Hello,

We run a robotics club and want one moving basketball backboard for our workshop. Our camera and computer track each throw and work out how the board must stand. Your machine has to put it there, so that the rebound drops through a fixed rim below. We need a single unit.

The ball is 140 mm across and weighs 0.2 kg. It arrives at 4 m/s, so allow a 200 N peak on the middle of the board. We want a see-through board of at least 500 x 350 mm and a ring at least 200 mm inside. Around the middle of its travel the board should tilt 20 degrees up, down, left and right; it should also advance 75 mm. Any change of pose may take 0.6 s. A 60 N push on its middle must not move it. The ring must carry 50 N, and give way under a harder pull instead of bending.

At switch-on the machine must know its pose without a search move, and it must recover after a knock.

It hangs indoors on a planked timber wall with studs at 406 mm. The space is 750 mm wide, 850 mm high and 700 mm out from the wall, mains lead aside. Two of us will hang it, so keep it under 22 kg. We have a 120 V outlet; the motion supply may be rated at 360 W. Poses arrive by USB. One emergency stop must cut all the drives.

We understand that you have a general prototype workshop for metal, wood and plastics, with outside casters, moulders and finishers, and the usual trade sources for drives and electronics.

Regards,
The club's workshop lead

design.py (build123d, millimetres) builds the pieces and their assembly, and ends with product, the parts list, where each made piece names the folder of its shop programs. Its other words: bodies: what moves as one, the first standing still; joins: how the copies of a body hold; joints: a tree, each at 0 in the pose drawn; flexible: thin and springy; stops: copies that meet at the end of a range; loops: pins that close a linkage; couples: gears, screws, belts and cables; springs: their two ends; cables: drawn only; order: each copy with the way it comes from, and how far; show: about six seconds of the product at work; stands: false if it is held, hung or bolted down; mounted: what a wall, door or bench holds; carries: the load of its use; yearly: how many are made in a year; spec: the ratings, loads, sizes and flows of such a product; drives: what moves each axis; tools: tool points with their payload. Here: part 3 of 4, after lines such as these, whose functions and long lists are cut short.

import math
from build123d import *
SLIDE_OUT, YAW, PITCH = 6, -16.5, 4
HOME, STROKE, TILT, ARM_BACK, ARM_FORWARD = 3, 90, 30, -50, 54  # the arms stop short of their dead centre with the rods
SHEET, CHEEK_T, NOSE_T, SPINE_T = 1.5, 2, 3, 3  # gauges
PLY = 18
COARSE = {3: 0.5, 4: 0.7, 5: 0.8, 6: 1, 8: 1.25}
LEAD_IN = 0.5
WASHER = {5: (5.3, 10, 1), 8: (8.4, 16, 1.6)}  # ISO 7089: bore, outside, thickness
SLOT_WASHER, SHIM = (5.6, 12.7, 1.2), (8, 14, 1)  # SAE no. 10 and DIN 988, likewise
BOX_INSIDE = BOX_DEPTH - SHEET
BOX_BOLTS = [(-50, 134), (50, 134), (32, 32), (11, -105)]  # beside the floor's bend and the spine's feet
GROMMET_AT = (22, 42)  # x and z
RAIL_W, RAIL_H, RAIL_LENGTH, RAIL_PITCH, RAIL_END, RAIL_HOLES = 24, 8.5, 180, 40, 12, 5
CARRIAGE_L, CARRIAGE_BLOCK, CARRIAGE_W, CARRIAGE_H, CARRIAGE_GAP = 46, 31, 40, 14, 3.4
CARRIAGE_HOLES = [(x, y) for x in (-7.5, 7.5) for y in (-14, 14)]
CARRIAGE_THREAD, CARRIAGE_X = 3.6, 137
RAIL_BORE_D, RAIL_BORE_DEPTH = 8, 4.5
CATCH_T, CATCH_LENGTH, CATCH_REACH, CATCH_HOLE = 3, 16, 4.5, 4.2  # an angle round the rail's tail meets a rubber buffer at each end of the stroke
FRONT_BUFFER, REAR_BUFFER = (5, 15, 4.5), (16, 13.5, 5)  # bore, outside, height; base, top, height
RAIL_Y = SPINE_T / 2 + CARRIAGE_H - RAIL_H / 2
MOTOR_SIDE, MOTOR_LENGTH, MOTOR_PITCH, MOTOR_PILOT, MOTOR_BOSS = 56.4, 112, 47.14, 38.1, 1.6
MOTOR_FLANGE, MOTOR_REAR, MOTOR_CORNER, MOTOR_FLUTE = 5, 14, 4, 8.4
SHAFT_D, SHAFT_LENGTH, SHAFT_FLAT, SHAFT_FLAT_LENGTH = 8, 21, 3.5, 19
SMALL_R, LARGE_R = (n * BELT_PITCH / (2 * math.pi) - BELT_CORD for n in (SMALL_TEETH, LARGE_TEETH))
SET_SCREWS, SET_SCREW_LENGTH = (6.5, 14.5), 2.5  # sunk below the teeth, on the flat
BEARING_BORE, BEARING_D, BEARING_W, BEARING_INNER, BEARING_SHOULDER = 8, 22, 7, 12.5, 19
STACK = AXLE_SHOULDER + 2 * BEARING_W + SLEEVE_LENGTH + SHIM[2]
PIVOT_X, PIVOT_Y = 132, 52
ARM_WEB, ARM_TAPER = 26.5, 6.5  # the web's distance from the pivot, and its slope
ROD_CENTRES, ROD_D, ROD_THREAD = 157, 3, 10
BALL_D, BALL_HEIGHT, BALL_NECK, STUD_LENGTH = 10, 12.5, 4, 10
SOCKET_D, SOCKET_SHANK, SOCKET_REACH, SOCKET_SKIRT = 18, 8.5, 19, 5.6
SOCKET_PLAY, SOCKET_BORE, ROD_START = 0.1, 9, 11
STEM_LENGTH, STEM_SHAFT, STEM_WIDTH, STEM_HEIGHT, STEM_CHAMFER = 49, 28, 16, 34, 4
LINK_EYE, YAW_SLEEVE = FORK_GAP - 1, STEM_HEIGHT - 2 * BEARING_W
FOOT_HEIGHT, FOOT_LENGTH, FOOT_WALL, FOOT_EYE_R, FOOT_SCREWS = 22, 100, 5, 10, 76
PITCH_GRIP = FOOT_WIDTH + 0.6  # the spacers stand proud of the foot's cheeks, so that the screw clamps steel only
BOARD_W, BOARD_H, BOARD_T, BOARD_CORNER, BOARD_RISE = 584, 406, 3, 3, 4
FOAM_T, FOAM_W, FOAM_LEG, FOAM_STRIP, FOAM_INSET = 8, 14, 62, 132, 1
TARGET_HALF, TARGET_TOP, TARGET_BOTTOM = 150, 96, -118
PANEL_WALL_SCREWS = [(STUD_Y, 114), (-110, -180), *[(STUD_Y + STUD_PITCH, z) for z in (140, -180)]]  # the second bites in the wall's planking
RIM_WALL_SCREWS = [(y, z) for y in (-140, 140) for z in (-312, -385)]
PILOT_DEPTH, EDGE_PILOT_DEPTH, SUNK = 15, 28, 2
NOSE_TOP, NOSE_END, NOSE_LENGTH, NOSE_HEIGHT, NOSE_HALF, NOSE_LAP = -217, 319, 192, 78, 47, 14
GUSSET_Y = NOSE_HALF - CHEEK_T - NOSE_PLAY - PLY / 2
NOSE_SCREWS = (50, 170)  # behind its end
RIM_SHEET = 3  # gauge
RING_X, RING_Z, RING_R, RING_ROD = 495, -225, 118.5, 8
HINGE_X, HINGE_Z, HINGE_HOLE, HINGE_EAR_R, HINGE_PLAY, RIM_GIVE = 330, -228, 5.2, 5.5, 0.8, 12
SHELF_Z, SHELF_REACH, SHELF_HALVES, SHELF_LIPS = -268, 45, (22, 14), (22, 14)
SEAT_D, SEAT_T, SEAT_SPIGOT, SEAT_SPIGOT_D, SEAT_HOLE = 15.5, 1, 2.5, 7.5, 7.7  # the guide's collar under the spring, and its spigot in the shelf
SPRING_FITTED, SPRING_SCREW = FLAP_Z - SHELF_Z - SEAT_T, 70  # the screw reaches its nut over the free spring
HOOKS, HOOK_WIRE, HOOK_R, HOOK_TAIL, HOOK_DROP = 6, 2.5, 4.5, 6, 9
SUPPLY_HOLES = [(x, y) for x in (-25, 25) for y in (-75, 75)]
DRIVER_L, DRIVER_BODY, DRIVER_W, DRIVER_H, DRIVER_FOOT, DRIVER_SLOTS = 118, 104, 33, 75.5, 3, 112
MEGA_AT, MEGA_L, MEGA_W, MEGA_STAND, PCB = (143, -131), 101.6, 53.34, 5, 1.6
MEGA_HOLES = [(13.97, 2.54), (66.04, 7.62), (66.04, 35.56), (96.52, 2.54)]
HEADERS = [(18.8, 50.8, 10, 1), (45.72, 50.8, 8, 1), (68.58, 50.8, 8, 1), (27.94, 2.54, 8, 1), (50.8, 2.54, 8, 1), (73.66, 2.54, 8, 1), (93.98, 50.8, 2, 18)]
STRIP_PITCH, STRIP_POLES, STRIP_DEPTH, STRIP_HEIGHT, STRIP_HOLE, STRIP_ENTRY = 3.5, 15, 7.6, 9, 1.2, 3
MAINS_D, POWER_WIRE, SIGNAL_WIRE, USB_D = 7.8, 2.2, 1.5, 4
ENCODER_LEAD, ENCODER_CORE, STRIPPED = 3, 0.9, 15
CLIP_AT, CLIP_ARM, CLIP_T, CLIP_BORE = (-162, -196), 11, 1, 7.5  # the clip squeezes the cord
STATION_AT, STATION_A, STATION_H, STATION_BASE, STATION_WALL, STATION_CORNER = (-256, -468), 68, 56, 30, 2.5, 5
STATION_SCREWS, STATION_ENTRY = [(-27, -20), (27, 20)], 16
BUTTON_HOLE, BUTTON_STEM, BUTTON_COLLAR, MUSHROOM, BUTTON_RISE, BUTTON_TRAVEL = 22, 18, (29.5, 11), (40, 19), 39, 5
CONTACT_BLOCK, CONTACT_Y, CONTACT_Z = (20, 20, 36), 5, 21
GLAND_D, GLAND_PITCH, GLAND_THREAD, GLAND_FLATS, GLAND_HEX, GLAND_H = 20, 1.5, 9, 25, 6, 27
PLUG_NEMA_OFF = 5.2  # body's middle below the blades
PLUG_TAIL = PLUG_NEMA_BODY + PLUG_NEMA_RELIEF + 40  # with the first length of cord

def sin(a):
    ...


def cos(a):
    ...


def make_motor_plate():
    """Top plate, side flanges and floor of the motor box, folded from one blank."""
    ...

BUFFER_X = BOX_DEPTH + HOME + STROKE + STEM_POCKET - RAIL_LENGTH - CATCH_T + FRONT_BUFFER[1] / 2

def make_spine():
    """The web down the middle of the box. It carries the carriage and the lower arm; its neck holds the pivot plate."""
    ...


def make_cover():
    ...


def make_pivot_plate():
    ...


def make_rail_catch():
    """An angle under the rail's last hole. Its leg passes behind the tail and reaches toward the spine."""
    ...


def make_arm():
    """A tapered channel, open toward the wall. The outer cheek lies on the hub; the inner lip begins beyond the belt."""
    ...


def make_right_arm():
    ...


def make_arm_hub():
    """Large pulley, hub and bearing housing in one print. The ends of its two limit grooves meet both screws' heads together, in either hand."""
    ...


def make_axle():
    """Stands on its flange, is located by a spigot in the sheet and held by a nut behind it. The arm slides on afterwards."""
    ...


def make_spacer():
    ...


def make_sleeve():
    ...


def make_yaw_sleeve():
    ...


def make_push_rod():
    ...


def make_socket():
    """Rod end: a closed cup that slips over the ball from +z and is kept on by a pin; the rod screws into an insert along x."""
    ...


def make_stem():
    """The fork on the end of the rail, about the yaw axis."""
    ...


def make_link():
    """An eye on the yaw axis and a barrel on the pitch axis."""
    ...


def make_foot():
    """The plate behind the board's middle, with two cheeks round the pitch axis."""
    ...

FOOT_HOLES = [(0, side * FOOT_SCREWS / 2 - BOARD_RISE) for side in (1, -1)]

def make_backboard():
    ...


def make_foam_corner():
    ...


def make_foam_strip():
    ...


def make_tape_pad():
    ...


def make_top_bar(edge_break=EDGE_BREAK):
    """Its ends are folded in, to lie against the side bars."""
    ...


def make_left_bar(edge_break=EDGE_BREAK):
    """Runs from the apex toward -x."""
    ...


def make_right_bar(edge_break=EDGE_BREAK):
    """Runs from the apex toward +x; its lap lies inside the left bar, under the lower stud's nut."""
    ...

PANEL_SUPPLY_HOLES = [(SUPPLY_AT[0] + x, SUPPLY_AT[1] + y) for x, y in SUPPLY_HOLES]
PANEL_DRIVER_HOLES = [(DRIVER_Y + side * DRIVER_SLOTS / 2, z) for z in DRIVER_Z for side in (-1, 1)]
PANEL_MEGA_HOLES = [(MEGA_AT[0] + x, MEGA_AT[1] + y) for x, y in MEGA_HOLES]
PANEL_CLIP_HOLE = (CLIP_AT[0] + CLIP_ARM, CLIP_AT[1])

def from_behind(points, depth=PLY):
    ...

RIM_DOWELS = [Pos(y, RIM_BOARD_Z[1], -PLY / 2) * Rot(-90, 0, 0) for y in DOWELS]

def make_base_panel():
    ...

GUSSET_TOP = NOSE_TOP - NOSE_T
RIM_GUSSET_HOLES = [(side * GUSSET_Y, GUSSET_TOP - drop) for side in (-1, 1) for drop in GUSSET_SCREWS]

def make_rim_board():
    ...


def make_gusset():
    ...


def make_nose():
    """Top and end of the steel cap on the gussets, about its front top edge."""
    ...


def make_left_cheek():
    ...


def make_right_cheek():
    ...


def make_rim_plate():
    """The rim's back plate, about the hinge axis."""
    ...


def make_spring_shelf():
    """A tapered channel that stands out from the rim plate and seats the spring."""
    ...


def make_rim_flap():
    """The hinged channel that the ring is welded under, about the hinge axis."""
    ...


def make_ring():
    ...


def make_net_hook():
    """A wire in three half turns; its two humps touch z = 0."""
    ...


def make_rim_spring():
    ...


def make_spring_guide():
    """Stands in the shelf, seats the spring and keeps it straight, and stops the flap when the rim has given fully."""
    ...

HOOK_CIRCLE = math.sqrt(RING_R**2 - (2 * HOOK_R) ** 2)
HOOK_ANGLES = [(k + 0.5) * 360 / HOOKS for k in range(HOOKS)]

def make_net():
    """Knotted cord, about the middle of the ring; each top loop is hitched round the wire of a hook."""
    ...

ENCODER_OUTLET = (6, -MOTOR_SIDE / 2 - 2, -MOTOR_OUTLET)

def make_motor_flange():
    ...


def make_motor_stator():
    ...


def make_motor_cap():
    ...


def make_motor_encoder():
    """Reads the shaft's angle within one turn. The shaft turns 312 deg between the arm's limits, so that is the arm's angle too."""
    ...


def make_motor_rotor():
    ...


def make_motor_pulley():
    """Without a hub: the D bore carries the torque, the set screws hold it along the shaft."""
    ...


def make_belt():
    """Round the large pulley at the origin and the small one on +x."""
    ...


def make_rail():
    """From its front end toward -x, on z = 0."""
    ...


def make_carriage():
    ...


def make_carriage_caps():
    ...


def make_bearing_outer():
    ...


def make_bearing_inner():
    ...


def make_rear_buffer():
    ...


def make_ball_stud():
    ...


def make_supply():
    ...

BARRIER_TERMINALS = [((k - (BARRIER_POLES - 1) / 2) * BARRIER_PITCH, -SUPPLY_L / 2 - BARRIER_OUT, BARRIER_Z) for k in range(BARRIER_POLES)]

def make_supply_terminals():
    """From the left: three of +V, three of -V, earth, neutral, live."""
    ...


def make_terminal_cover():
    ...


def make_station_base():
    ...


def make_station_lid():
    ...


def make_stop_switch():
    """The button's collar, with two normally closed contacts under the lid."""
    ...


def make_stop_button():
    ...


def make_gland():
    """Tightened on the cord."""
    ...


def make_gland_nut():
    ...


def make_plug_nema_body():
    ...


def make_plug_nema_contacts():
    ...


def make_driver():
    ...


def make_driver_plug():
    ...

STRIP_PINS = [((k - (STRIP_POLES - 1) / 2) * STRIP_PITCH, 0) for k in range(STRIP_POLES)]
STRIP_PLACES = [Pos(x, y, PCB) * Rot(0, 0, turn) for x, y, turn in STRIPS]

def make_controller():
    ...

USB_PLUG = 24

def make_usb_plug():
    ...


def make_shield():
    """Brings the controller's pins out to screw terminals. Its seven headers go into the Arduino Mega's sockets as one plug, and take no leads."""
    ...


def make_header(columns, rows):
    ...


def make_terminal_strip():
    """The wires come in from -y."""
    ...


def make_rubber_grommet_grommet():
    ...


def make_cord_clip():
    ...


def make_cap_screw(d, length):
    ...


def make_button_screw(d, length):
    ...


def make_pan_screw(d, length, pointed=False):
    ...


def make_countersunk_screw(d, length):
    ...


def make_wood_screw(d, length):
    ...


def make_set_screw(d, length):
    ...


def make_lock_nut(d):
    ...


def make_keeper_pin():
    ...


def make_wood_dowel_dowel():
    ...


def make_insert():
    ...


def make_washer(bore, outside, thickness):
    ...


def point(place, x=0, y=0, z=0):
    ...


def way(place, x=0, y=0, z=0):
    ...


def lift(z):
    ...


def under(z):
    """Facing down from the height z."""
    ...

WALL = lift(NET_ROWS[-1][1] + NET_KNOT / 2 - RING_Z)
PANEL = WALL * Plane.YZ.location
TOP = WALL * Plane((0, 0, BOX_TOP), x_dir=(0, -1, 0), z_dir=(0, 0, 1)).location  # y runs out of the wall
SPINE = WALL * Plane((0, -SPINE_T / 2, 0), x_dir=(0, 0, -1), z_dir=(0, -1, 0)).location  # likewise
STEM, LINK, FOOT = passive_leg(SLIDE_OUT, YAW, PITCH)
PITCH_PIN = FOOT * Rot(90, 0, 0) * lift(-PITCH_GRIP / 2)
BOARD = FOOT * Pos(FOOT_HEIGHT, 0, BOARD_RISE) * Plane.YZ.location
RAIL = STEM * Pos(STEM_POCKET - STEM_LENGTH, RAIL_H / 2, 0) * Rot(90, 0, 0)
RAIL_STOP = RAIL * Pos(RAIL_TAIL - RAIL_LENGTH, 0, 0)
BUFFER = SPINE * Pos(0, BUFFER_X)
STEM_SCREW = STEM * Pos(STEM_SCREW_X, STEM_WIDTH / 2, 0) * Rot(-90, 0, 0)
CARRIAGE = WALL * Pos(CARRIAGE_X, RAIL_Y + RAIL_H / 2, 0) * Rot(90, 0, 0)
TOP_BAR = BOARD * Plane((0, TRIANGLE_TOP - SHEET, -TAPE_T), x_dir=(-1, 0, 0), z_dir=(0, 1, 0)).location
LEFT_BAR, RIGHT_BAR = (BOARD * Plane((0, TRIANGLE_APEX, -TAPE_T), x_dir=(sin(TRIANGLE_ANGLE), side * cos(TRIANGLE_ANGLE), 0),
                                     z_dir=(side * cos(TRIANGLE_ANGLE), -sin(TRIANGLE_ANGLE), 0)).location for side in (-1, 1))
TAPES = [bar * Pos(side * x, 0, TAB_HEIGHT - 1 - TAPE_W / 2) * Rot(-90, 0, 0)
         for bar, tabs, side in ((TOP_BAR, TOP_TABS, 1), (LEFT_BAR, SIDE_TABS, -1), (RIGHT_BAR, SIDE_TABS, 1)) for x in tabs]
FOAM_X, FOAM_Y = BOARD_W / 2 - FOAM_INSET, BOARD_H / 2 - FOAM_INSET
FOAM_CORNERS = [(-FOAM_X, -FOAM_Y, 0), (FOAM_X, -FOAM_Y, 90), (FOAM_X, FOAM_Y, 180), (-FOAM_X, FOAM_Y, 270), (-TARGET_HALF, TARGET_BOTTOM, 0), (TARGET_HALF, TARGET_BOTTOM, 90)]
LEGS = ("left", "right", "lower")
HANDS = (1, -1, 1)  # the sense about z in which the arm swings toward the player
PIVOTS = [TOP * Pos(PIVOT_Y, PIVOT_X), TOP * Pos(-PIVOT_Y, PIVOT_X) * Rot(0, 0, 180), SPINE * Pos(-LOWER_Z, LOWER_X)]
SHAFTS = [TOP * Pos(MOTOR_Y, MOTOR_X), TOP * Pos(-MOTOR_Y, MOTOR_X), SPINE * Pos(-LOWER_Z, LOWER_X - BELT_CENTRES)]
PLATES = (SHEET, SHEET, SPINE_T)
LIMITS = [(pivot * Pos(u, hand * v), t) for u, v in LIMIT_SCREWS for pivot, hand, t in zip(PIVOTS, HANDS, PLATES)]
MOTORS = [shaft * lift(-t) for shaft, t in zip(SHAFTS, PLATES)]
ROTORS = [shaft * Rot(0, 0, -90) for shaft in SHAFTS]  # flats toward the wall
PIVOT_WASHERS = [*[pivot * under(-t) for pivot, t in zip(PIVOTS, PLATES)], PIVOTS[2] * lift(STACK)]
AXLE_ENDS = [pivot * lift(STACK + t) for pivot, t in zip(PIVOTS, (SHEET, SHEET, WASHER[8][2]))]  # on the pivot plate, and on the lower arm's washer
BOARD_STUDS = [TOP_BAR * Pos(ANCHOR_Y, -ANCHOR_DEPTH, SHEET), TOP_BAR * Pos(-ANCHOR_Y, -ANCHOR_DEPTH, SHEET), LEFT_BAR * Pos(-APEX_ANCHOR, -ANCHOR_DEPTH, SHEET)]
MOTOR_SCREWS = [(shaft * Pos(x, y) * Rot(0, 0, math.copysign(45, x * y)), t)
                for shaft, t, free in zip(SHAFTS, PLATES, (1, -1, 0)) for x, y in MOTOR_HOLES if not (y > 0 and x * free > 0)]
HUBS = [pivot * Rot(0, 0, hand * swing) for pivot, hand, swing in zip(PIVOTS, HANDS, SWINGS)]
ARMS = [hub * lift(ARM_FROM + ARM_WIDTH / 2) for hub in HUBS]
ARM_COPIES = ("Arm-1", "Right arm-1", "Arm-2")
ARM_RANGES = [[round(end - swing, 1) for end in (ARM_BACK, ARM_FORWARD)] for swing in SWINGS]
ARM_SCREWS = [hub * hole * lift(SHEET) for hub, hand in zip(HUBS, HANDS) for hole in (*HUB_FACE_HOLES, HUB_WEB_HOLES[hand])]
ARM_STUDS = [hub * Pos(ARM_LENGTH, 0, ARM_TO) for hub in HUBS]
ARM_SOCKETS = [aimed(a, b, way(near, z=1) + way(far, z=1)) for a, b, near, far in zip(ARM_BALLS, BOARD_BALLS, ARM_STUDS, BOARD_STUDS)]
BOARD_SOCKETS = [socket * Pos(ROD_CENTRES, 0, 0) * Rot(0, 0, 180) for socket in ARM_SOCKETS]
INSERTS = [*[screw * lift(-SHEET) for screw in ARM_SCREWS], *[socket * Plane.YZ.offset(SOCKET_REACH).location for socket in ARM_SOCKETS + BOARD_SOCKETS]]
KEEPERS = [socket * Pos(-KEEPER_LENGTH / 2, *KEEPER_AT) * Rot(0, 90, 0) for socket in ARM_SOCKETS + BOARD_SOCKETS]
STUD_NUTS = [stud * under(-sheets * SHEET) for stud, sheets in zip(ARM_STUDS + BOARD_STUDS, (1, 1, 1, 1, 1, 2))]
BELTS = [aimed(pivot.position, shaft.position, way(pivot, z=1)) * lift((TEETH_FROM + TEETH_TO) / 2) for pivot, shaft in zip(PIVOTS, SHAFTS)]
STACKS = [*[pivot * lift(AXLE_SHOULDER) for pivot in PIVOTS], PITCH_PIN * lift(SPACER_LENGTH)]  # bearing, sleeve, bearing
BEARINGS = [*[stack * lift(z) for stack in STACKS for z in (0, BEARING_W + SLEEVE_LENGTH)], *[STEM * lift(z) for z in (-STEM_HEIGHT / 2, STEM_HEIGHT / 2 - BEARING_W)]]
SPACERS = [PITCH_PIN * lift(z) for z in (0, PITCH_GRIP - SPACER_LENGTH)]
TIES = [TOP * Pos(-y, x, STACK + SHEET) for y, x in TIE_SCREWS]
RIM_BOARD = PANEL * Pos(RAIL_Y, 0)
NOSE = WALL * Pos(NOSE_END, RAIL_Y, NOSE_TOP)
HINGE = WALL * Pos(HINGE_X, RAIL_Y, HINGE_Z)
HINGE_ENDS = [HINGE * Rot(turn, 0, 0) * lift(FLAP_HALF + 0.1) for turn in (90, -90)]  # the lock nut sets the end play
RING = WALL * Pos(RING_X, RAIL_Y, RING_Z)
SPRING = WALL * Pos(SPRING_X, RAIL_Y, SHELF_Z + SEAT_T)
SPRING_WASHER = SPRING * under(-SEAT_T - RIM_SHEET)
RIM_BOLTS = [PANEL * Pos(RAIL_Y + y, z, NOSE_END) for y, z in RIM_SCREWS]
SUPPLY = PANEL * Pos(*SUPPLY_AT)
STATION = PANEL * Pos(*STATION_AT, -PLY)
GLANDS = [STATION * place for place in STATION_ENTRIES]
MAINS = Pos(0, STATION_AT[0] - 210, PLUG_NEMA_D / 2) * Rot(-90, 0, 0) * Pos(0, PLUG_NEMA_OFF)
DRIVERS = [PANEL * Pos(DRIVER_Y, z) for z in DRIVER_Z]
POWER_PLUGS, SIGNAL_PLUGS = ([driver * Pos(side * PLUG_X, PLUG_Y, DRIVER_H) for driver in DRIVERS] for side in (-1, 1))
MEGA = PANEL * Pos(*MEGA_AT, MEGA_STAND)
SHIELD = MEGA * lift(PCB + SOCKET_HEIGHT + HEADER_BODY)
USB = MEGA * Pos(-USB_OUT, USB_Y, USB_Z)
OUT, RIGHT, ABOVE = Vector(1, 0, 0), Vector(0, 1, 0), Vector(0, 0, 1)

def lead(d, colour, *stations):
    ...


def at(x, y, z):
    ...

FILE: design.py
def encoder_leads():
    """Three cores from each motor to the shield's upper left strip: angle to D10, D11 or D12, return, and 5 V."""
    x, z = GROMMET_AT[0] - 2.2, GROMMET_AT[1]
    routes = ([(at(x, -10, z), RIGHT), (at(x, 12, z), RIGHT), (at(16, 42, 10), -ABOVE), (at(16, 42, -12), -ABOVE), (at(16, 70, -38), RIGHT)],
              [(at(16, 48, 10), -ABOVE), (at(16, 48, -12), -ABOVE), (at(16, 70, -33), RIGHT)], [])
    leads = []
    for n, (motor, route, level) in enumerate(zip(MOTORS, routes, (-38, -33, -43))):
        sheath = at(16, 136, level)
        leads.append(lead(ENCODER_LEAD, "black", (point(motor, *ENCODER_OUTLET), -OUT), *route, (sheath, RIGHT)))
        for k, (colour, terminal) in enumerate((("white", 7 + n), ("black", 11), ("red", 13))):
            end = point(SHIELD * STRIP_PLACES[0], STRIP_PINS[terminal][0], 1 - STRIP_DEPTH / 2, STRIP_ENTRY + (n - 1) * ENCODER_CORE)
            leads.append(lead(ENCODER_CORE, colour, (sheath + ABOVE * (1 - k) * ENCODER_CORE, RIGHT), (end + ABOVE * 4, -ABOVE), (end, -ABOVE)))
    return leads


def station_leads():
    """Live and neutral each pass through one contact of the stop button; earth runs through unbroken."""
    ends = [point(gland, z=-GLAND_THREAD) for gland in GLANDS]
    cores = [lead(POWER_WIRE, colour, (end + ABOVE * pole * 1.3 + OUT, -RIGHT * side), (point(STATION, side * CONTACT_BLOCK[0] / 2, pole * CONTACT_Y, CONTACT_Z), -RIGHT * side))
             for end, side in zip(ends, (1, -1)) for colour, pole in (("black", 1), ("white", -1))]
    earth = lead(POWER_WIRE, "green", *[(end - OUT * 1.3, RIGHT) for end in reversed(ends)])
    return [lead(MAINS_D, "white", (point(MAINS, 0, -PLUG_NEMA_OFF, PLUG_TAIL), RIGHT), (point(GLANDS[1], z=GLAND_H), RIGHT), (ends[1], RIGHT)), *cores, earth]


def outside_leads():
    y, z = CLIP_AT
    sheath = point(SUPPLY, *BARRIER_TERMINALS[7]) - ABOVE * STRIPPED
    cores = [lead(POWER_WIRE, colour, (point(SUPPLY, *terminal), -ABOVE), (sheath + RIGHT * (k - 1) * POWER_WIRE, -ABOVE))
             for k, (colour, terminal) in enumerate(zip(("green", "white", "black"), BARRIER_TERMINALS[6:]))]
    clip = CLIP_BORE / 2 + CLIP_T
    mains = lead(MAINS_D, "white", (sheath, -ABOVE), (at(clip, y, z + 6), -ABOVE), (at(clip, y, z - 18), -ABOVE), (at(clip, y, STATION_AT[1] + 33), -ABOVE),
                 (point(GLANDS[0], z=GLAND_H), -RIGHT), (point(GLANDS[0], z=-GLAND_THREAD), -RIGHT))
    usb = lead(USB_D, "black", (point(USB, -USB_PLUG), -RIGHT), (at(19, 84, -105), (0, -1, -1)), (at(19, -15, -185), (0, -1, -0.4)), (at(19, -70, -235), -ABOVE), (at(4, -95, -480), -ABOVE))
    return [*cores, mains, usb]


# ---------------------------------------------------------------- assembly


def named(piece, *numbers):
    return [f"{piece}-{n}" for n in numbers]


def every(piece, count):
    return named(piece, *range(1, count + 1))


def four(n):
    """The numbers of the n-th set of four copies."""
    return range(4 * n - 3, 4 * n + 1)


def put(copies, side=None, travel=None):
    return {"put": copies, "from": side, "travel": travel} if travel else {"put": copies}


def along(copies, *moves):
    return {"put": copies, "path": moves}


def bearing(n):
    return [f"Bearing outer-{n}", f"Bearing inner-{n}"]


def motor(n):
    return [f"Motor {part}-{n}" for part in ("flange", "stator", "cap", "encoder", "rotor")]


def motor_steps(n, screws, *moves):
    axis = way(SHAFTS[n - 1], z=1)
    return [along(motor(n), *moves), put(named("Motor washer", *screws), axis, 20), put(named("Motor screw", *screws), axis, 20), put(named("Motor nut", *screws), -axis, MOTOR_LENGTH)]


def axle_steps(n, *way_in):
    """way_in: the path of the nuts, from their places outward."""
    axis = way(PIVOTS[n - 1], z=1)
    return [put(named("Limit screw", n, n + 3), axis, 15), along(named("Limit nut", n, n + 3), *way_in),
            put([f"Axle-{n}"], axis, 20), along([f"Pivot washer-{n}"], *way_in), along([f"Pivot nut-{n}"], *way_in)]


def arm_steps(n):
    hub, side = HUBS[n - 1], HANDS[n - 1]
    axis, radial = way(hub, z=1), way(ARM_SCREWS[4 * n - 1], z=1)
    return [{"group": f"arm {n}", "steps": [
                put([f"Arm hub-{n}"]), put(named("Insert", *four(n)[:3]), axis, 12), put([f"Insert-{4 * n}"], radial, 12),
                put(bearing(2 * n - 1), -axis, 15), put([f"Sleeve-{n}"], axis, 35), put(bearing(2 * n), axis, 15),
                put([ARM_COPIES[n - 1]], way(hub, cos(ARM_TAPER), -side * sin(ARM_TAPER)), 40), put(named("Arm screw", *four(n)[:3]), axis, 15),
                put([f"Arm screw-{4 * n}"], radial, 15), put([f"Ball stud-{n}"], axis, 15), along([f"Stud nut-{n}"], axis * -10, way(hub, 20))]},
            put([f"Motor pulley-{n}"], axis, 30), put(named("Set screw", 2 * n - 1, 2 * n), way(ROTORS[n - 1], 1), 10),
            put([f"@arm {n}"], axis, 60),
            {"put": [f"Belt-{n}"], "in_place": "wound"},  # the endless belt is looped over arm and pulley, then tensioned in the motor's slots
            put([f"Pivot shim-{n}"], axis, 10)]


def rod_steps(n):
    rod, up, face = way(ARM_SOCKETS[n - 1], 1), way(ARM_SOCKETS[n - 1], z=1), way(BOARD, z=1)
    ends = [{"group": f"rod end {k}", "steps": [put([f"Socket-{k}"]), put([f"Insert-{k + 12}"], side, 12)]} for k, side in ((n, rod), (n + 3, -rod))]
    return [{"group": f"rod {n}", "steps": [*ends, put([f"Push rod-{n}"]), put([f"@rod end {n}"], -rod, 15), put([f"@rod end {n + 3}"], rod, 15)]},
            along([f"@rod {n}"], up * (SOCKET_SKIRT + LEAD_IN), (up - face * up.dot(face)) * SOCKET_D),
            *[along([f"Keeper pin-{k}"], way(socket, 16), way(socket, y=30)) for k, socket in ((n, ARM_SOCKETS[n - 1]), (n + 3, BOARD_SOCKETS[n - 1]))]]


def order():
    face, pin = way(BOARD, z=1), way(PITCH_PIN, z=1)
    return [
        {"group": "box", "steps": [
            put(["Motor plate-1"]), along(["Spine-1"], OUT * 170), put(["Cover-1"], OUT, 20), put(["Grommet-1"], RIGHT, 80),
            *axle_steps(1, ABOVE * -55, RIGHT * -60), *axle_steps(2, ABOVE * -55, RIGHT * 60), *axle_steps(3, RIGHT * 70),
            *motor_steps(1, (1, 2, 3), ABOVE * -65, RIGHT * -100), *motor_steps(2, (4, 5, 6), ABOVE * -65, RIGHT * 100), *motor_steps(3, (7, 8, 9, 10), RIGHT * 90),
            {"group": "slide", "steps": [put(["Rail-1", "Carriage-1", "Carriage caps-1"]), put(["Stop screw-1"], -RIGHT, 25), put(["Rail catch-1"], RIGHT, 20), put(["Stop nut-1"], RIGHT, 15)]},
            put(["@slide"], -OUT, 210), put(every("Carriage screw", 4), -RIGHT, 70),
            along(["Front buffer-1"], ABOVE * 22, RIGHT * 80), put(["Buffer screw-1"], -RIGHT, 70),
            *arm_steps(3), put(["Pivot washer-4"], -RIGHT, 20), put(["Axle washer-3"], -RIGHT, 20), put(["Pivot screw-3"], -RIGHT, 30),
            *arm_steps(1), *arm_steps(2), put(["Pivot plate-1"], ABOVE, 20), put(every("Axle washer", 2), ABOVE, 20), put(every("Pivot screw", 2), ABOVE, 30),
            put(every("Neck screw", 2), ABOVE, 20), along(["Neck nut-1"], ABOVE * -10, OUT * 50), along(["Neck nut-2"], ABOVE * -10, OUT * 25)]},
        put(["Base panel-1"]), put(["Rear buffer-1"], OUT, 10), put(["@box"], OUT, 30), put(every("Box bolt", 4), -OUT, 35),
        along(named("Box nut", 1, 2), OUT * 12, ABOVE * -40), along(named("Box nut", 3, 4), OUT * 12, RIGHT * 50),
        put(["Supply-1", "Supply terminals-1", "Terminal cover-1"], -RIGHT, 150), put(every("Supply screw", 4), -OUT, 30),
        put(["Cord clip-1"], OUT, 20), put(["Clip screw-1"], OUT, 25),
        *[put([f"Driver-{n}", *named("Driver plug", n, n + 3)], OUT, 100) for n in (1, 2, 3)], put(every("Driver screw", 6), OUT, 100),
        put(every("Controller spacer", 4), OUT, 20), put(["Controller-1"], OUT, 30), put(every("Controller screw", 4), OUT, 35),
        {"group": "shield", "steps": [put(["Shield-1"]), put(every("Terminal strip", 5), OUT, 10), put(["Long header-1", *every("Header", 5), "Double header-1"], -OUT, 10)]},
        put(["@shield"], OUT, 20), put(["USB plug-1"], -RIGHT, 15), put(every("Wall screw", 4), OUT, 100),
        {"group": "stem", "steps": [put(["Stem-1"]), put(bearing(10), ABOVE, 15)]},
        put(["@stem"], OUT, 40), put(["Stem screw-1"], RIGHT, 30), put(["Stem nut-1"], -RIGHT, 15),
        {"group": "link", "steps": [put(["Link-1"]), put(bearing(7), -pin, 15), put(["Sleeve-4"], pin, 35), put(bearing(8), pin, 15)]},
        put(["@link"], way(LINK, 1), 40), put(["Yaw sleeve-1"], -ABOVE, 35), put(bearing(9), -ABOVE, 15), put(["Yaw screw-1"], -ABOVE, 55), put(["Yaw nut-1"], ABOVE, 20),
        put(["Foot-1"], face, 40), put(["Spacer-1"], -pin, 12), put(["Spacer-2"], pin, 12), put(["Pitch screw-1"], pin, 70), put(["Pitch nut-1"], -pin, 20),
        {"group": "triangle", "steps": [
            put(["Top bar-1"]), put(["Right bar-1"], way(RIGHT_BAR, z=1), 30), put(["Left bar-1"], way(LEFT_BAR, z=1), 30),
            *[step for n, stud in enumerate(BOARD_STUDS, 4) for step in (put([f"Stud nut-{n}"], -face, 25), put([f"Ball stud-{n}"], way(stud, z=1), 20))],
            put(every("Tape pad", 12), face, 10)]},
        {"group": "board", "steps": [put(["Backboard-1"]), put([*every("Foam corner", 6), *every("Foam strip", 2)], -face, 15), put(["@triangle"], -face, 30)]},
        put(["@board"], face, 60), put(every("Foot washer", 2), face, 10), put(every("Foot screw", 2), face, 25),
        along(["Foot nut-1"], face * -10, way(BOARD, y=30)), along(["Foot nut-2"], face * -10, way(BOARD, y=-30)),
        *rod_steps(1), *rod_steps(2), *rod_steps(3),
        {"group": "nose", "steps": [
            put(["Nose-1"]), put(["Left cheek-1"], -RIGHT, 30), put(["Right cheek-1"], RIGHT, 30),
            {"group": "mount", "steps": [put(["Rim plate-1"]), put(["Spring shelf-1"], OUT, 30)]},
            put(["@mount"], OUT, 30), put(every("Rim screw", 3), OUT, 65), put(every("Rim nut", 3), -OUT, 30)]},
        {"group": "bracket", "steps": [put(["Rim board-1"]), put(every("Dowel", 2), ABOVE, 30), put(every("Gusset", 2), OUT, 30), put(every("Gusset screw", 6), -OUT, 50), put(["@nose"], OUT, 200), put(every("Nose screw", 4), ABOVE, 35)]},
        put(["@bracket"], -ABOVE, 80), put(named("Wall screw", *four(2)), OUT, 80),
        {"group": "rim", "steps": [put(["Ring-1"]), put(["Rim flap-1"], ABOVE, 25), put(every("Net hook", HOOKS), -ABOVE, 20)]},
        # The rim is laid on the free spring; the long screw draws it down until the hinge holes are in line.
        put(["Spring guide-1"], ABOVE, 20), put(["Rim spring-1"], ABOVE, 55), along(["@rim"], ABOVE * 15, OUT * 80),
        put(["Spring screw-1"], ABOVE, 80), put(["Spring washer-1"], -ABOVE, 30), put(["Spring nut-1"], -ABOVE, 30),
        put(["Hinge washer-1"], -RIGHT, 10), put(["Hinge screw-1"], -RIGHT, 110), put(["Hinge washer-2"], RIGHT, 15), put(["Hinge nut-1"], RIGHT, 20),
        {"put": ["Net-1"], "in_place": "tied"},
        {"group": "station", "steps": [
            put(["Station base-1"]), *[step for n, side in ((1, RIGHT), (2, -RIGHT)) for step in (put([f"Gland-{n}"], side, 15), along([f"Gland nut-{n}"], side * -10, OUT * 35))]]},
        put(["@station"], OUT, 40), put(every("Station screw", 2), OUT, 60), put(["Station lid-1", "Stop switch-1", "Stop button-1"], OUT, 40),
        put(["Mains plug-1", "Mains pins-1"], OUT, 40)]


def made(name, material, finish, **more):
    return {name: {"folder": name.lower().replace(" ", "_"), "material": material, "finish": finish, **more}}


def thread(d, start, end, male=False, pitch=None):
    return {"male": male, "d": d, "pitch": pitch or COARSE[d], "from": start, "to": end}


if __name__ == "__main__":
    gusset, arm, hub, socket, rod, spacer, sleeve, hook = make_gusset(), make_arm(), make_arm_hub(), make_socket(), make_push_rod(), make_spacer(), make_sleeve(), make_net_hook()
    flange, stator, cap, rotor, pulley, belt = make_motor_flange(), make_motor_stator(), make_motor_cap(), make_motor_rotor(), make_motor_pulley(), make_belt()
    outer, inner, stud, insert = make_bearing_outer(), make_bearing_inner(), make_ball_stud(), make_insert()
    foam_corner, foam_strip, tape = make_foam_corner(), make_foam_strip(), make_tape_pad()
    driver, plug, strip, header = make_driver(), make_driver_plug(), make_terminal_strip(), make_header(8, 1)
    lock_nut_4, lock_nut_5, lock_nut_8 = make_lock_nut(4), make_lock_nut(5), make_lock_nut(8)

    washer_5, washer_8, nylon_spacer, set_screw = make_washer(*WASHER[5]), make_washer(*WASHER[8]), make_washer(3.2, 6, MEGA_STAND), make_set_screw(3, SET_SCREW_LENGTH)
    motor_screw, arm_screw, carriage_screw, tie_screw, rim_screw = (make_cap_screw(*size) for size in ((5, 16), (3, 6), (3, 6), (4, 10), (5, 14)))
    pivot_screw, foot_screw = make_pan_screw(5, 12), make_pan_screw(5, 16)
    nose_screw, driver_screw, controller_screw = (make_pan_screw(*size, pointed=True) for size in ((4.2, 25), (3.5, 16), (2.9, 19)))
    box_bolt, supply_screw = make_countersunk_screw(5, 25), make_countersunk_screw(4, 20)
    gusset_screw, wall_screw = make_wood_screw(4, 45), make_wood_screw(5, 70)
    axle, shim, slot_washer, encoder = make_axle(), make_washer(*SHIM), make_washer(*SLOT_WASHER), make_motor_encoder()
    keeper, dowel, gland, gland_nut = make_keeper_pin(), make_wood_dowel_dowel(), make_gland(), make_gland_nut()

    assembly = Compound(children=[
        PANEL * make_base_panel(),  # Base panel-1
        WALL * make_motor_plate(),  # Motor plate-1
        WALL * make_spine(),  # Spine-1
        PANEL * lift(BOX_INSIDE) * make_cover(),  # Cover-1
        SPINE * Pos(-GROMMET_AT[1], GROMMET_AT[0]) * make_rubber_grommet_grommet(),  # Grommet-1
        *[PANEL * place * box_bolt for place in from_behind(BOX_BOLTS, PLY - SUNK)],  # Box bolt
        *[PANEL * Pos(y, z, SHEET) * lock_nut_5 for y, z in BOX_BOLTS],  # Box nut
        *[place * flange for place in MOTORS],  # Motor flange
        *[place * stator for place in MOTORS],  # Motor stator
        *[place * cap for place in MOTORS],  # Motor cap
        *[place * encoder for place in MOTORS],  # Motor encoder
        *[place * lift(-t) * rotor for place, t in zip(ROTORS, PLATES)],  # Motor rotor
        *[place * slot_washer for place, _ in MOTOR_SCREWS],  # Motor washer
        *[place * lift(SLOT_WASHER[2]) * motor_screw for place, _ in MOTOR_SCREWS],  # Motor screw
        *[place * under(-t - MOTOR_FLANGE) * lock_nut_5 for place, t in MOTOR_SCREWS],  # Motor nut
        *[place * pulley for place in ROTORS],  # Motor pulley
        *[place * Pos(SHAFT_FLAT + SET_SCREW_LENGTH, 0, z) * Rot(0, 90, 0) * set_screw for place in ROTORS for z in SET_SCREWS],  # Set screw
        *[place * belt for place in BELTS],  # Belt
        *[place * hub for place in HUBS],  # Arm hub
        *[place * arm for place in ARMS[::2]],  # Arm
        ARMS[1] * make_right_arm(),  # Right arm-1
        *[place * arm_screw for place in ARM_SCREWS],  # Arm screw
        *[place * outer for place in BEARINGS],  # Bearing outer
        *[place * inner for place in BEARINGS],  # Bearing inner
        *[place * spacer for place in SPACERS],  # Spacer
        *[place * lift(BEARING_W) * sleeve for place in STACKS],  # Sleeve
        *[place * axle for place in PIVOTS],  # Axle
        *[place * lift(STACK - SHIM[2]) * shim for place in PIVOTS],  # Pivot shim
        *[place * tie_screw for place, _ in LIMITS],  # Limit screw
        *[place * under(-t) * lock_nut_4 for place, t in LIMITS],  # Limit nut
        TOP * Pos(0, PIVOT_X, STACK) * make_pivot_plate(),  # Pivot plate-1
        *[place * washer_8 for place in PIVOT_WASHERS],  # Pivot washer
        *[place * slot_washer for place in AXLE_ENDS],  # Axle washer
        *[place * lift(SLOT_WASHER[2]) * pivot_screw for place in AXLE_ENDS],  # Pivot screw
        *[place * lift(WASHER[8][2]) * lock_nut_8 for place in PIVOT_WASHERS[:3]],  # Pivot nut
        *[place * tie_screw for place in TIES],  # Neck screw
        *[place * under(-SHEET - SPINE_T) * lock_nut_4 for place in TIES],  # Neck nut
        *[place * stud for place in ARM_STUDS + BOARD_STUDS],  # Ball stud
        *[place * lock_nut_5 for place in STUD_NUTS],  # Stud nut
        *[place * socket for place in ARM_SOCKETS + BOARD_SOCKETS],  # Socket
        *[place * keeper for place in KEEPERS],  # Keeper pin
        *[place * insert for place in INSERTS],  # Insert
        *[place * Pos(ROD_START, 0, 0) * rod for place in ARM_SOCKETS],  # Push rod
        RAIL * make_rail(),  # Rail-1
        CARRIAGE * make_carriage(),  # Carriage-1
        CARRIAGE * make_carriage_caps(),  # Carriage caps-1
        *[CARRIAGE * Pos(x, y, CARRIAGE_H + SPINE_T) * carriage_screw for x, y in CARRIAGE_HOLES],  # Carriage screw
        RAIL_STOP * make_rail_catch(),  # Rail catch-1
        RAIL_STOP * lift(RAIL_H - RAIL_BORE_DEPTH) * make_cap_screw(4, 14),  # Stop screw-1
        RAIL_STOP * under(-CATCH_T) * lock_nut_4,  # Stop nut-1
        BUFFER * make_cap_screw(5, 8),  # Buffer screw-1
        BUFFER * under(-SPINE_T) * make_washer(*FRONT_BUFFER),  # Front buffer-1
        PANEL * Pos(RAIL_Y - 2, 0) * under(0) * make_rear_buffer(),  # Rear buffer-1
        STEM * make_stem(),  # Stem-1
        STEM_SCREW * make_button_screw(4, 22),  # Stem screw-1
        STEM_SCREW * under(-STEM_WIDTH) * lock_nut_4,  # Stem nut-1
        LINK * make_link(),  # Link-1
        LINK * lift(-YAW_SLEEVE / 2) * make_yaw_sleeve(),  # Yaw sleeve-1
        LINK * under(-STEM_HEIGHT / 2) * make_cap_screw(8, 45),  # Yaw screw-1
        LINK * lift(STEM_HEIGHT / 2) * lock_nut_8,  # Yaw nut-1
        FOOT * make_foot(),  # Foot-1
        PITCH_PIN * lift(PITCH_GRIP) * make_button_screw(8, 60),  # Pitch screw-1
        PITCH_PIN * under(0) * lock_nut_8,  # Pitch nut-1
        BOARD * make_backboard(),  # Backboard-1
        *[BOARD * Pos(x, y, BOARD_T) * washer_5 for x, y in FOOT_HOLES],  # Foot washer
        *[BOARD * Pos(x, y, BOARD_T + 1) * foot_screw for x, y in FOOT_HOLES],  # Foot screw
        *[BOARD * Pos(x, y) * under(-FOOT_WALL) * lock_nut_5 for x, y in FOOT_HOLES],  # Foot nut
        TOP_BAR * make_top_bar(),  # Top bar-1
        LEFT_BAR * make_left_bar(),  # Left bar-1
        RIGHT_BAR * make_right_bar(),  # Right bar-1
        *[place * tape for place in TAPES],  # Tape pad
        *[BOARD * Pos(x, y, -FOAM_T) * Rot(0, 0, turn) * foam_corner for x, y, turn in FOAM_CORNERS],  # Foam corner
        *[BOARD * Pos(0, y - FOAM_W / 2, -FOAM_T) * foam_strip for y in (FOAM_Y, TARGET_TOP)],  # Foam strip
        RIM_BOARD * make_rim_board(),  # Rim board-1
        *[RIM_BOARD * place * dowel for place in RIM_DOWELS],  # Dowel
        *[WALL * Pos(0, RAIL_Y + side * GUSSET_Y - PLY / 2, GUSSET_TOP) * Rot(90, 0, 0) * gusset for side in (-1, 1)],  # Gusset
        *[RIM_BOARD * place * gusset_screw for place in from_behind(RIM_GUSSET_HOLES)],  # Gusset screw
        *[board * Pos(*at) * wall_screw for board, holes in ((PANEL, PANEL_WALL_SCREWS), (RIM_BOARD, RIM_WALL_SCREWS)) for at in holes],  # Wall screw
        NOSE * make_nose(),  # Nose-1
        NOSE * make_left_cheek(),  # Left cheek-1
        NOSE * make_right_cheek(),  # Right cheek-1
        *[NOSE * Pos(-x, side * GUSSET_Y) * nose_screw for side in (-1, 1) for x in NOSE_SCREWS],  # Nose screw
        HINGE * make_rim_plate(),  # Rim plate-1
        WALL * Pos(NOSE_END + RIM_SHEET, RAIL_Y, SHELF_Z) * make_spring_shelf(),  # Spring shelf-1
        *[place * lift(RIM_SHEET) * rim_screw for place in RIM_BOLTS],  # Rim screw
        *[place * under(-NOSE_T) * lock_nut_5 for place in RIM_BOLTS],  # Rim nut
        HINGE * make_rim_flap(),  # Rim flap-1
        *[place * washer_5 for place in HINGE_ENDS],  # Hinge washer
        HINGE_ENDS[0] * lift(WASHER[5][2]) * make_cap_screw(5, 100),  # Hinge screw-1
        HINGE_ENDS[1] * lift(WASHER[5][2]) * lock_nut_5,  # Hinge nut-1
        SPRING * make_rim_spring(),  # Rim spring-1
        SPRING * lift(-SEAT_T - SEAT_SPIGOT) * make_spring_guide(),  # Spring guide-1
        SPRING * lift(SPRING_FITTED + RIM_SHEET) * make_pan_screw(5, SPRING_SCREW),  # Spring screw-1
        SPRING_WASHER * washer_5,  # Spring washer-1
        SPRING_WASHER * lift(WASHER[5][2]) * lock_nut_5,  # Spring nut-1
        RING * make_ring(),  # Ring-1
        *[RING * Rot(0, 0, a) * Pos(HOOK_CIRCLE, 0, -RING_ROD / 2) * Rot(0, 0, 90) * hook for a in HOOK_ANGLES],  # Net hook
        RING * make_net(),  # Net-1
        SUPPLY * make_supply(),  # Supply-1
        SUPPLY * make_supply_terminals(),  # Supply terminals-1
        SUPPLY * make_terminal_cover(),  # Terminal cover-1
        STATION * make_station_base(),  # Station base-1
        STATION * make_station_lid(),  # Station lid-1
        STATION * make_stop_switch(),  # Stop switch-1
        STATION * make_stop_button(),  # Stop button-1
        *[STATION * Pos(x, y, STATION_WALL) * nose_screw for x, y in STATION_SCREWS],  # Station screw
        *[place * gland for place in GLANDS],  # Gland
        *[place * under(-STATION_WALL) * gland_nut for place in GLANDS],  # Gland nut
        MAINS * make_plug_nema_body(),  # Mains plug-1
        MAINS * make_plug_nema_contacts(),  # Mains pins-1
        *[PANEL * place * supply_screw for place in from_behind(PANEL_SUPPLY_HOLES, PLY - SUNK)],  # Supply screw
        PANEL * Pos(*CLIP_AT) * make_cord_clip(),  # Cord clip-1
        PANEL * Pos(*PANEL_CLIP_HOLE, 2 * CLIP_T) * driver_screw,  # Clip screw-1
        *[place * driver for place in DRIVERS],  # Driver
        *[place * plug for place in POWER_PLUGS + SIGNAL_PLUGS],  # Driver plug
        *[PANEL * Pos(y, z, DRIVER_FOOT) * driver_screw for y, z in PANEL_DRIVER_HOLES],  # Driver screw
        MEGA * make_controller(),  # Controller-1
        *[PANEL * Pos(y, z) * nylon_spacer for y, z in PANEL_MEGA_HOLES],  # Controller spacer
        *[MEGA * Pos(x, y, PCB) * controller_screw for x, y in MEGA_HOLES],  # Controller screw
        USB * make_usb_plug(),  # USB plug-1
        SHIELD * make_shield(),  # Shield-1
        SHIELD * Pos(*HEADERS[0][:2]) * make_header(10, 1),  # Long header-1
        *[SHIELD * Pos(x, y) * header for x, y, *_ in HEADERS[1:-1]],  # Header
        SHIELD * Pos(*HEADERS[-1][:2]) * make_header(2, 18),  # Double header-1
        *[SHIELD * place * strip for place in STRIP_PLACES],  # Terminal strip
    ])

STEPPER = "NEMA stepper motor 23, 56 x 112, D shaft 8, 3 N m, 4.2 A, with single-turn absolute magnetic encoder, 12 bit, 5 V"
GUIDE = "profile rail and carriage MGW12C, 180 long, 3.92 kN"
POWER = "enclosed power supply 36 V 360 W, 10 A, 215 x 115 x 50, fused, with fan"
CORD = "NEMA mains plug 5-15P, 1.8 m cord SJT 18/3, 10 A"
STOP = "emergency stop station 68 x 68 x 56, latching 40 mm head, 2 NC, 6 A at 120 V"
GLAND = "cable gland M20 x 1.5, cable 7 to 13 mm, nylon, with lock nut"
DRIVE = "stepper driver DQ542MA, 18 to 50 V, 4.2 A"
ORANGE, BLUE, MILKY, GREEN = "#e2481c paint", "#1683a6 plastic", "#d5dee2 plastic", "#5dbb7d plastic"
ROD_LENGTH = ROD_CENTRES - 2 * ROD_START
SLIDE_RANGE = [HOME - SLIDE_OUT, HOME + STROKE - SLIDE_OUT]

product = {
    "name": "Moving basketball backboard robot",
    "yearly": 1,
    "pieces": {
        **{k: v for name in ("Base panel", "Rim board") for k, v in made(name, "plywood", "plywood").items()},
        **made("Gusset", "plywood", "walnut"),  # brown-faced plywood
        **{k: v for name in ("Motor plate", "Cover", "Pivot plate", "Arm", "Right arm", "Top bar", "Left bar", "Right bar", "Left cheek", "Right cheek")
           for k, v in made(name, "steel DC01", "steel").items()},
        **{k: v for name in ("Rim plate", "Spring shelf", "Rim flap") for k, v in made(name, "mild steel S235", ORANGE).items()},
        **made("Spine", "mild steel S235", "steel", threads=[thread(5, (BUFFER_X, -SPINE_T / 2, 0), (BUFFER_X, SPINE_T / 2, 0))]),
        **made("Nose", "mild steel S235", "steel"),
        **made("Rail catch", "mild steel S235", "steel"),
        **made("Axle", "steel C45", "steel"),
        **made("Ring", "mild steel S235", ORANGE),
        **made("Net hook", "mild steel S235", ORANGE),
        **made("Rim spring", "spring steel", "steel"),
        **made("Spring guide", "stainless steel 303", "stainless steel"),
        **made("Spacer", "stainless steel 303", "stainless steel"),
        **made("Sleeve", "stainless steel 303", "stainless steel"),
        **made("Yaw sleeve", "stainless steel 303", "stainless steel"),
        **made("Push rod", "stainless steel 304", "stainless steel", threads=[thread(3, (x, 0, 0), (abs(x - ROD_THREAD), 0, 0), True) for x in (0, ROD_LENGTH)]),
        **made("Socket", "resin", MILKY),
        **made("Arm hub", "resin", MILKY),
        **made("Stem", "resin", BLUE),
        **made("Link", "resin", BLUE),
        **made("Foot", "resin", BLUE),
        **made("Backboard", "PC", "clear"),
        **made("Foam corner", "foam", "white plastic"),
        **made("Foam strip", "foam", "white plastic"),
        **made("Shield", "FR4", "green plastic"),
        "Motor flange": {"bought": STEPPER, "material": "die-cast aluminium", "finish": "aluminium", "grams": 50},
        "Motor stator": {"bought": STEPPER, "material": "laminated steel", "finish": "black paint", "grams": 1010},
        "Motor cap": {"bought": STEPPER, "material": "die-cast aluminium", "finish": "aluminium", "grams": 60},
        "Motor encoder": {"bought": STEPPER, "material": "FR4", "finish": "green plastic", "grams": 1},
        "Motor rotor": {"bought": STEPPER, "material": "steel", "finish": "ground steel", "grams": 480},
        "Motor pulley": {"bought": "timing pulley 3GT, 16 teeth, 15 mm belt, hubless, D bore 8", "material": "aluminium 6061", "finish": "aluminium", "grams": 6,
                         "threads": [thread(3, (SHAFT_FLAT, 0, z), (SMALL_R, 0, z)) for z in SET_SCREWS]},
        "Belt": {"bought": "timing belt 3GT, 15 wide, endless, 213 long, 71 teeth", "material": "rubber", "finish": "black rubber", "grams": 8, "flexible": True},
        "Rail": {"bought": GUIDE, "material": "bearing steel", "finish": "ground steel", "grams": 268},
        "Carriage": {"bought": GUIDE, "material": "bearing steel", "finish": "ground steel", "grams": 65,
                     "threads": [thread(3, (x, y, CARRIAGE_H), (x, y, CARRIAGE_H - CARRIAGE_THREAD)) for x, y in CARRIAGE_HOLES]},
        "Carriage caps": {"bought": GUIDE, "material": "acetal", "finish": GREEN, "grams": 3},
        "Insert": {"bought": "INSERT M3x6"},  # bonded by its knurl, since resin doesn't melt
        "Foot washer": {"bought": "NYLON M5"},
        "Bearing outer": {"bought": "BEARING 608"},
        "Bearing inner": {"bought": "BEARING 608"},
        "Ball stud": {"bought": "ball stud 10, M5 x 10", "material": "steel", "finish": "zinc steel", "grams": 7, "threads": [thread(5, (0, 0, 0), (0, 0, -STUD_LENGTH), True)]},
        "Tape pad": {"bought": "double-sided acrylic foam tape pad 32 x 14 x 1", "material": "foam", "finish": "dark grey plastic", "grams": 0.4},
        "Net": {"bought": "mini basketball net, 6 loops", "material": "nylon twine", "finish": "white plastic", "grams": 22, "flexible": True},
        "Supply": {"bought": POWER, "material": "aluminium", "finish": "aluminium", "grams": 860, "threads": [thread(4, (x, y, 0), (x, y, 6)) for x, y in SUPPLY_HOLES]},
        "Supply terminals": {"bought": POWER, "material": "PBT", "finish": "black plastic", "grams": 40},
        "Terminal cover": {"bought": POWER, "material": "PC", "finish": "clear", "grams": 2},
        "Mains plug": {"bought": CORD, "material": "PVC", "finish": "white plastic", "grams": 20},
        "Mains pins": {"bought": CORD, "material": "brass", "finish": "brass", "grams": 7},
        "Driver": {"bought": DRIVE, "material": "aluminium", "finish": "black paint", "grams": 260},
        "Driver plug": {"bought": DRIVE, "material": "PA6", "finish": GREEN, "grams": 10},
        "Controller": {"bought": "Arduino Mega 2560 controller board, USB 5 V", "material": "FR4", "finish": "#14606e plastic", "grams": 37},
        "USB plug": {"bought": "USB-B plug on its lead", "material": "PVC", "finish": "black plastic", "grams": 8},
        "Long header": {"bought": "pin header 1 x 10, 2.54", "material": "brass", "finish": "black plastic", "grams": 0.7},
        "Header": {"bought": "pin header 1 x 8, 2.54", "material": "brass", "finish": "black plastic", "grams": 0.6},
        "Double header": {"bought": "pin header 2 x 18, 2.54", "material": "brass", "finish": "black plastic", "grams": 2.5},
        "Terminal strip": {"bought": "screw terminal block 15 poles, 3.5", "material": "brass", "finish": GREEN, "grams": 9},
        "Grommet": {"bought": "rubber grommet for a 12 mm hole, 12 x 8, 3 mm panel", "material": "rubber", "finish": "black rubber", "grams": 1.03, "flexible": True},
        "Cord clip": {"bought": "nylon P-clip 7.5 mm, 10 wide, black", "material": "PA6", "finish": "black plastic", "grams": 0.6},
        "Front buffer": {"bought": "rubber washer 5 x 15 x 4.5, NBR 70 Shore A", "material": "rubber", "finish": "black rubber", "grams": 0.9},
        "Rear buffer": {"bought": "FOOT 16x5"},
        "Pivot shim": {"bought": "shim ring 8 x 14 x 1, steel, DIN 988", "material": "steel strip, cold rolled", "finish": "steel", "grams": 0.8},
        "Motor washer": {"bought": "flat washer SAE no. 10, 5.6 x 12.7 x 1.2", "material": "steel", "finish": "zinc steel", "grams": 1},
        "Axle washer": {"bought": "flat washer SAE no. 10, 5.6 x 12.7 x 1.2", "material": "steel", "finish": "zinc steel", "grams": 1},
        "Spring screw": {"bought": "cross-recessed pan head machine screw M5 x 70, 8.8", "material": "steel", "finish": "zinc steel", "grams": 11,
                         "threads": [thread(5, (0, 0, 0), (0, 0, -SPRING_SCREW), True)]},
        "Keeper pin": {"bought": "ISO2338 1.5x12"},
        "Dowel": {"bought": "wood dowel 8 x 40, beech, fluted", "material": "beech", "finish": "beech", "grams": 1.34},
        "Station base": {"bought": STOP, "material": "ABS", "finish": "grey plastic", "grams": 45},
        "Station lid": {"bought": STOP, "material": "ABS", "finish": "yellow plastic", "grams": 40},
        "Stop switch": {"bought": STOP, "material": "PA6", "finish": "black plastic", "grams": 40},
        "Stop button": {"bought": STOP, "material": "PA6", "finish": "red plastic", "grams": 14},
        "Gland": {"bought": GLAND, "material": "PA6", "finish": "light grey plastic", "grams": 13, "threads": [thread(GLAND_D, (0, 0, 0), (0, 0, -GLAND_THREAD), True, GLAND_PITCH)]},
        "Gland nut": {"bought": GLAND, "material": "PA6", "finish": "light grey plastic", "grams": 2, "threads": [thread(GLAND_D, (0, 0, 0), (0, 0, GLAND_HEX), pitch=GLAND_PITCH)]},
        "Controller spacer": {"bought": "round spacer M3 x 5, bore 3.2, outside 6, nylon", "material": "PA6", "finish": "white plastic", "grams": 0.1},
        **{name: {"bought": size, "finish": "blackened steel"} for name, size in {
            "Motor screw": "ISO4762 M5x16", "Arm screw": "ISO4762 M3x6", "Neck screw": "ISO4762 M4x10", "Carriage screw": "ISO4762 M3x6",
            "Limit screw": "ISO4762 M4x10", "Buffer screw": "ISO4762 M5x8",
            "Rim screw": "ISO4762 M5x14", "Set screw": "ISO4026 M3x2.5", "Nose screw": "TAPPING 4.2x25", "Station screw": "TAPPING 4.2x25"}.items()},
        **{name: {"bought": size, "finish": "zinc steel"} for name, size in {
            "Box bolt": "ISO10642 M5x25", "Box nut": "ISO7040 M5", "Motor nut": "ISO7040 M5", "Stud nut": "ISO7040 M5",
            "Pivot screw": "ISO7045 M5x12", "Pivot washer": "ISO7089 M8", "Pivot nut": "ISO7040 M8", "Neck nut": "ISO10511 M4", "Limit nut": "ISO10511 M4",
            "Stop screw": "ISO4762 M4x14", "Stop nut": "ISO10511 M4", "Stem screw": "ISO7380 M4x22", "Stem nut": "ISO10511 M4",
            "Yaw screw": "ISO4762 M8x45", "Yaw nut": "ISO7040 M8", "Pitch screw": "ISO7380 M8x60", "Pitch nut": "ISO7040 M8",
            "Foot screw": "ISO7045 M5x16", "Foot nut": "ISO7040 M5",
            "Gusset screw": "WOOD 4x45", "Wall screw": "WOOD 5x70", "Rim nut": "ISO7040 M5",
            "Hinge screw": "ISO4762 M5x100", "Hinge washer": "ISO7089 M5", "Hinge nut": "ISO7040 M5", "Spring washer": "ISO7089 M5", "Spring nut": "ISO7040 M5",
            "Supply screw": "ISO10642 M4x20", "Clip screw": "TAPPING 3.5x16", "Driver screw": "TAPPING 3.5x16", "Controller screw": "TAPPING 2.9x19"}.items()},
    },
    "bodies": {
        "frame": ["Base panel-1"],
        "slide": ["Rail-1", "Stop screw-1", "Rail catch-1", "Stop nut-1", "Stem-1", "Stem screw-1", "Stem nut-1", *named("Bearing outer", 9, 10)],
        "link": ["Link-1", "Yaw screw-1", "Yaw nut-1", *named("Bearing inner", 9, 10), "Yaw sleeve-1", *named("Bearing outer", 7, 8)],
        "board": ["Backboard-1", "Foot-1", "Pitch screw-1", "Pitch nut-1", "Sleeve-4", *named("Bearing inner", 7, 8), *every("Spacer", 2),
                  *every("Foot screw", 2), *every("Foot washer", 2), *every("Foot nut", 2), "Top bar-1", "Left bar-1", "Right bar-1", *every("Tape pad", 12),
                  *every("Foam corner", 6), *every("Foam strip", 2), *named("Ball stud", 4, 5, 6), *named("Stud nut", 4, 5, 6)],
        **{f"{leg} arm": [ARM_COPIES[n - 1], f"Arm hub-{n}", f"Ball stud-{n}", f"Stud nut-{n}", *named("Arm screw", *four(n)), *named("Insert", *four(n)), *named("Bearing outer", 2 * n - 1, 2 * n)]
           for n, leg in enumerate(LEGS, 1)},
        **{f"{leg} rotor": [f"Motor rotor-{n}", f"Motor pulley-{n}", *named("Set screw", 2 * n - 1, 2 * n)] for n, leg in enumerate(LEGS, 1)},
        **{f"{leg} rod": [f"Push rod-{n}", *named("Socket", n, n + 3), *named("Keeper pin", n, n + 3), *named("Insert", n + 12, n + 15)] for n, leg in enumerate(LEGS, 1)},
        "rim": ["Ring-1", "Rim flap-1", *every("Net hook", HOOKS), "Net-1"],
        "stop button": ["Stop button-1"],
    },
    "joins": [
        # plug and spot welds
        ["Spine-1", "Motor plate-1", "weld"], ["Cover-1", "Spine-1", "weld"], ["Cover-1", "Motor plate-1", "weld"],
        ["Left bar-1", "Top bar-1", "weld"], ["Right bar-1", "Top bar-1", "weld"],
        # TIG fillets; the cheeks are welded from inside, along the lap and the whole top edge
        ["Left cheek-1", "Nose-1", "weld"], ["Right cheek-1", "Nose-1", "weld"],
        ["Spring shelf-1", "Rim plate-1", "weld"], ["Rim flap-1", "Ring-1", "weld"], *[[hook, "Ring-1", "weld"] for hook in every("Net hook", HOOKS)],
        # epoxy
        *[[ring, housing, "glue"] for n, housing in enumerate((*every("Arm hub", 3), "Link-1", "Stem-1"), 1) for ring in named("Bearing outer", 2 * n - 1, 2 * n)],
        *[[insert, f"Arm hub-{n}", "glue"] for n in (1, 2, 3) for insert in named("Insert", *four(n))],
        *[[f"Insert-{n + 12}", socket, "glue"] for n, socket in enumerate(every("Socket", 6), 1)],
        *[[pin, socket, "glue"] for pin, socket in zip(every("Keeper pin", 6), every("Socket", 6))],
        ["Yaw sleeve-1", "Link-1", "glue"], *[[spacer, "Foot-1", "glue"] for spacer in every("Spacer", 2)],
        # wood glue; the dowels go dry into the base panel
        *[[dowel, "Rim board-1", "glue"] for dowel in every("Dowel", 2)],
        # acrylic adhesive of the buffer, the tape and the foam
        ["Rear buffer-1", "Base panel-1", "glue"],
        *[[pad, "Backboard-1", "glue"] for pad in (*every("Tape pad", 12), *every("Foam corner", 6), *every("Foam strip", 2))],
        *[[pad, bar, "glue"] for n, bar in enumerate(("Top bar-1", "Left bar-1", "Right bar-1"), 1) for pad in named("Tape pad", *four(n))],
        *[[part, "Shield-1", "solder"] for part in ("Long header-1", *every("Header", 5), "Double header-1", *every("Terminal strip", 5))],
        *[[part, "Controller-1", "press"] for part in ("Long header-1", *every("Header", 5), "Double header-1", "USB plug-1")],  # plugged into spring contacts
        ["Grommet-1", "Spine-1", "snap"],
        # Push rods, set screws and the arm, pivot, buffer and carriage screws go in with removable threadlocker; all nuts are lock nuts.
    ],
    "joints": [
        *[{"name": f"{leg} arm", "type": "hinge", "on": "frame", "moves": f"{leg} arm", "at": point(pivot, z=STACK / 2), "axis": way(pivot, z=hand),
           "range": ends} for leg, pivot, hand, ends in zip(LEGS, PIVOTS, HANDS, ARM_RANGES)],
        *[{"name": f"{leg} rotor", "type": "hinge", "on": "frame", "moves": f"{leg} rotor", "at": point(place), "axis": way(place, z=hand)} for leg, place, hand in zip(LEGS, MOTORS, HANDS)],
        {"name": "slide", "type": "slide", "on": "frame", "moves": "slide", "at": at(CARRIAGE_X, RAIL_Y, 0), "axis": OUT, "range": SLIDE_RANGE},
        # The arms give 25 deg of yaw or pitch between 15 and 50 of the stroke, the whole range near 35, and less toward its ends
        {"name": "yaw", "type": "hinge", "on": "slide", "moves": "link", "at": point(STEM), "axis": ABOVE, "range": [-TILT - YAW, TILT - YAW]},
        {"name": "pitch", "type": "hinge", "on": "link", "moves": "board", "at": point(FOOT), "axis": way(FOOT, y=1), "range": [-TILT - PITCH, TILT - PITCH]},
        *[{"name": f"{leg} rod", "type": "ball", "on": f"{leg} arm", "moves": f"{leg} rod", "at": point(place), "axis": way(place, z=1)} for leg, place in zip(LEGS, ARM_SOCKETS)],
        {"name": "rim", "type": "hinge", "on": "frame", "moves": "rim", "at": point(HINGE), "axis": RIGHT, "range": [0, RIM_GIVE]},
        {"name": "stop button", "type": "slide", "on": "frame", "moves": "stop button", "at": point(STATION, z=STATION_H + BUTTON_RISE), "axis": -OUT, "range": [0, BUTTON_TRAVEL]},
    ],
    "loops": [{"type": "ball", "between": [f"{leg} rod", "board"], "at": point(place), "axis": way(place, z=1)} for leg, place in zip(LEGS, BOARD_SOCKETS)],
    "stops": [
        *[{"joint": f"{leg} arm", "at": end, "between": [f"Arm hub-{n}", screw]} for n, (leg, ends) in enumerate(zip(LEGS, ARM_RANGES), 1)
          for end in ends for screw in named("Limit screw", n, n + 3)],
        *[{"joint": "slide", "at": end, "between": ["Rail catch-1", buffer]} for end, buffer in zip(SLIDE_RANGE, ("Rear buffer-1", "Front buffer-1"))],
        {"joint": "rim", "at": 0, "between": ["Rim flap-1", "Spring screw-1"]},
        {"joint": "rim", "at": RIM_GIVE, "between": ["Rim flap-1", "Spring guide-1"]},
    ],
    # The belts and arms run open, without guards.
    "couples": [{"follows": f"{leg} rotor", "drive": f"{leg} arm", "between": [f"Motor pulley-{n}", f"Arm hub-{n}"], "belt": f"Belt-{n}"} for n, leg in enumerate(LEGS, 1)],
    "springs": [{"copy": "Rim spring-1", "from": ["frame", point(SPRING)], "to": ["rim", point(SPRING, z=SPRING_FITTED)]}],
    # The drivers give 4.2 A peak, 3 A rms: a motor holds 2.1 N m and gives 1.5 at 200 rpm, times three. At the peak the belt pulls 275 N of its 300,
    # so the motor gives before the belt jumps. They hold 90 N on the board's middle; a ball's blow pushes an arm back a few degrees, and its encoder restores it.
    "drives": [{"joint": f"{leg} arm", "by": [f"Motor stator-{n}", f"Motor rotor-{n}"], "rated": 4.5, "peak": 6.3, "speed": 400} for n, leg in enumerate(LEGS, 1)],
    "tools": [{"on": "Backboard-1", "at": point(BOARD, z=BOARD_T), "payload_kg": 0.2}],
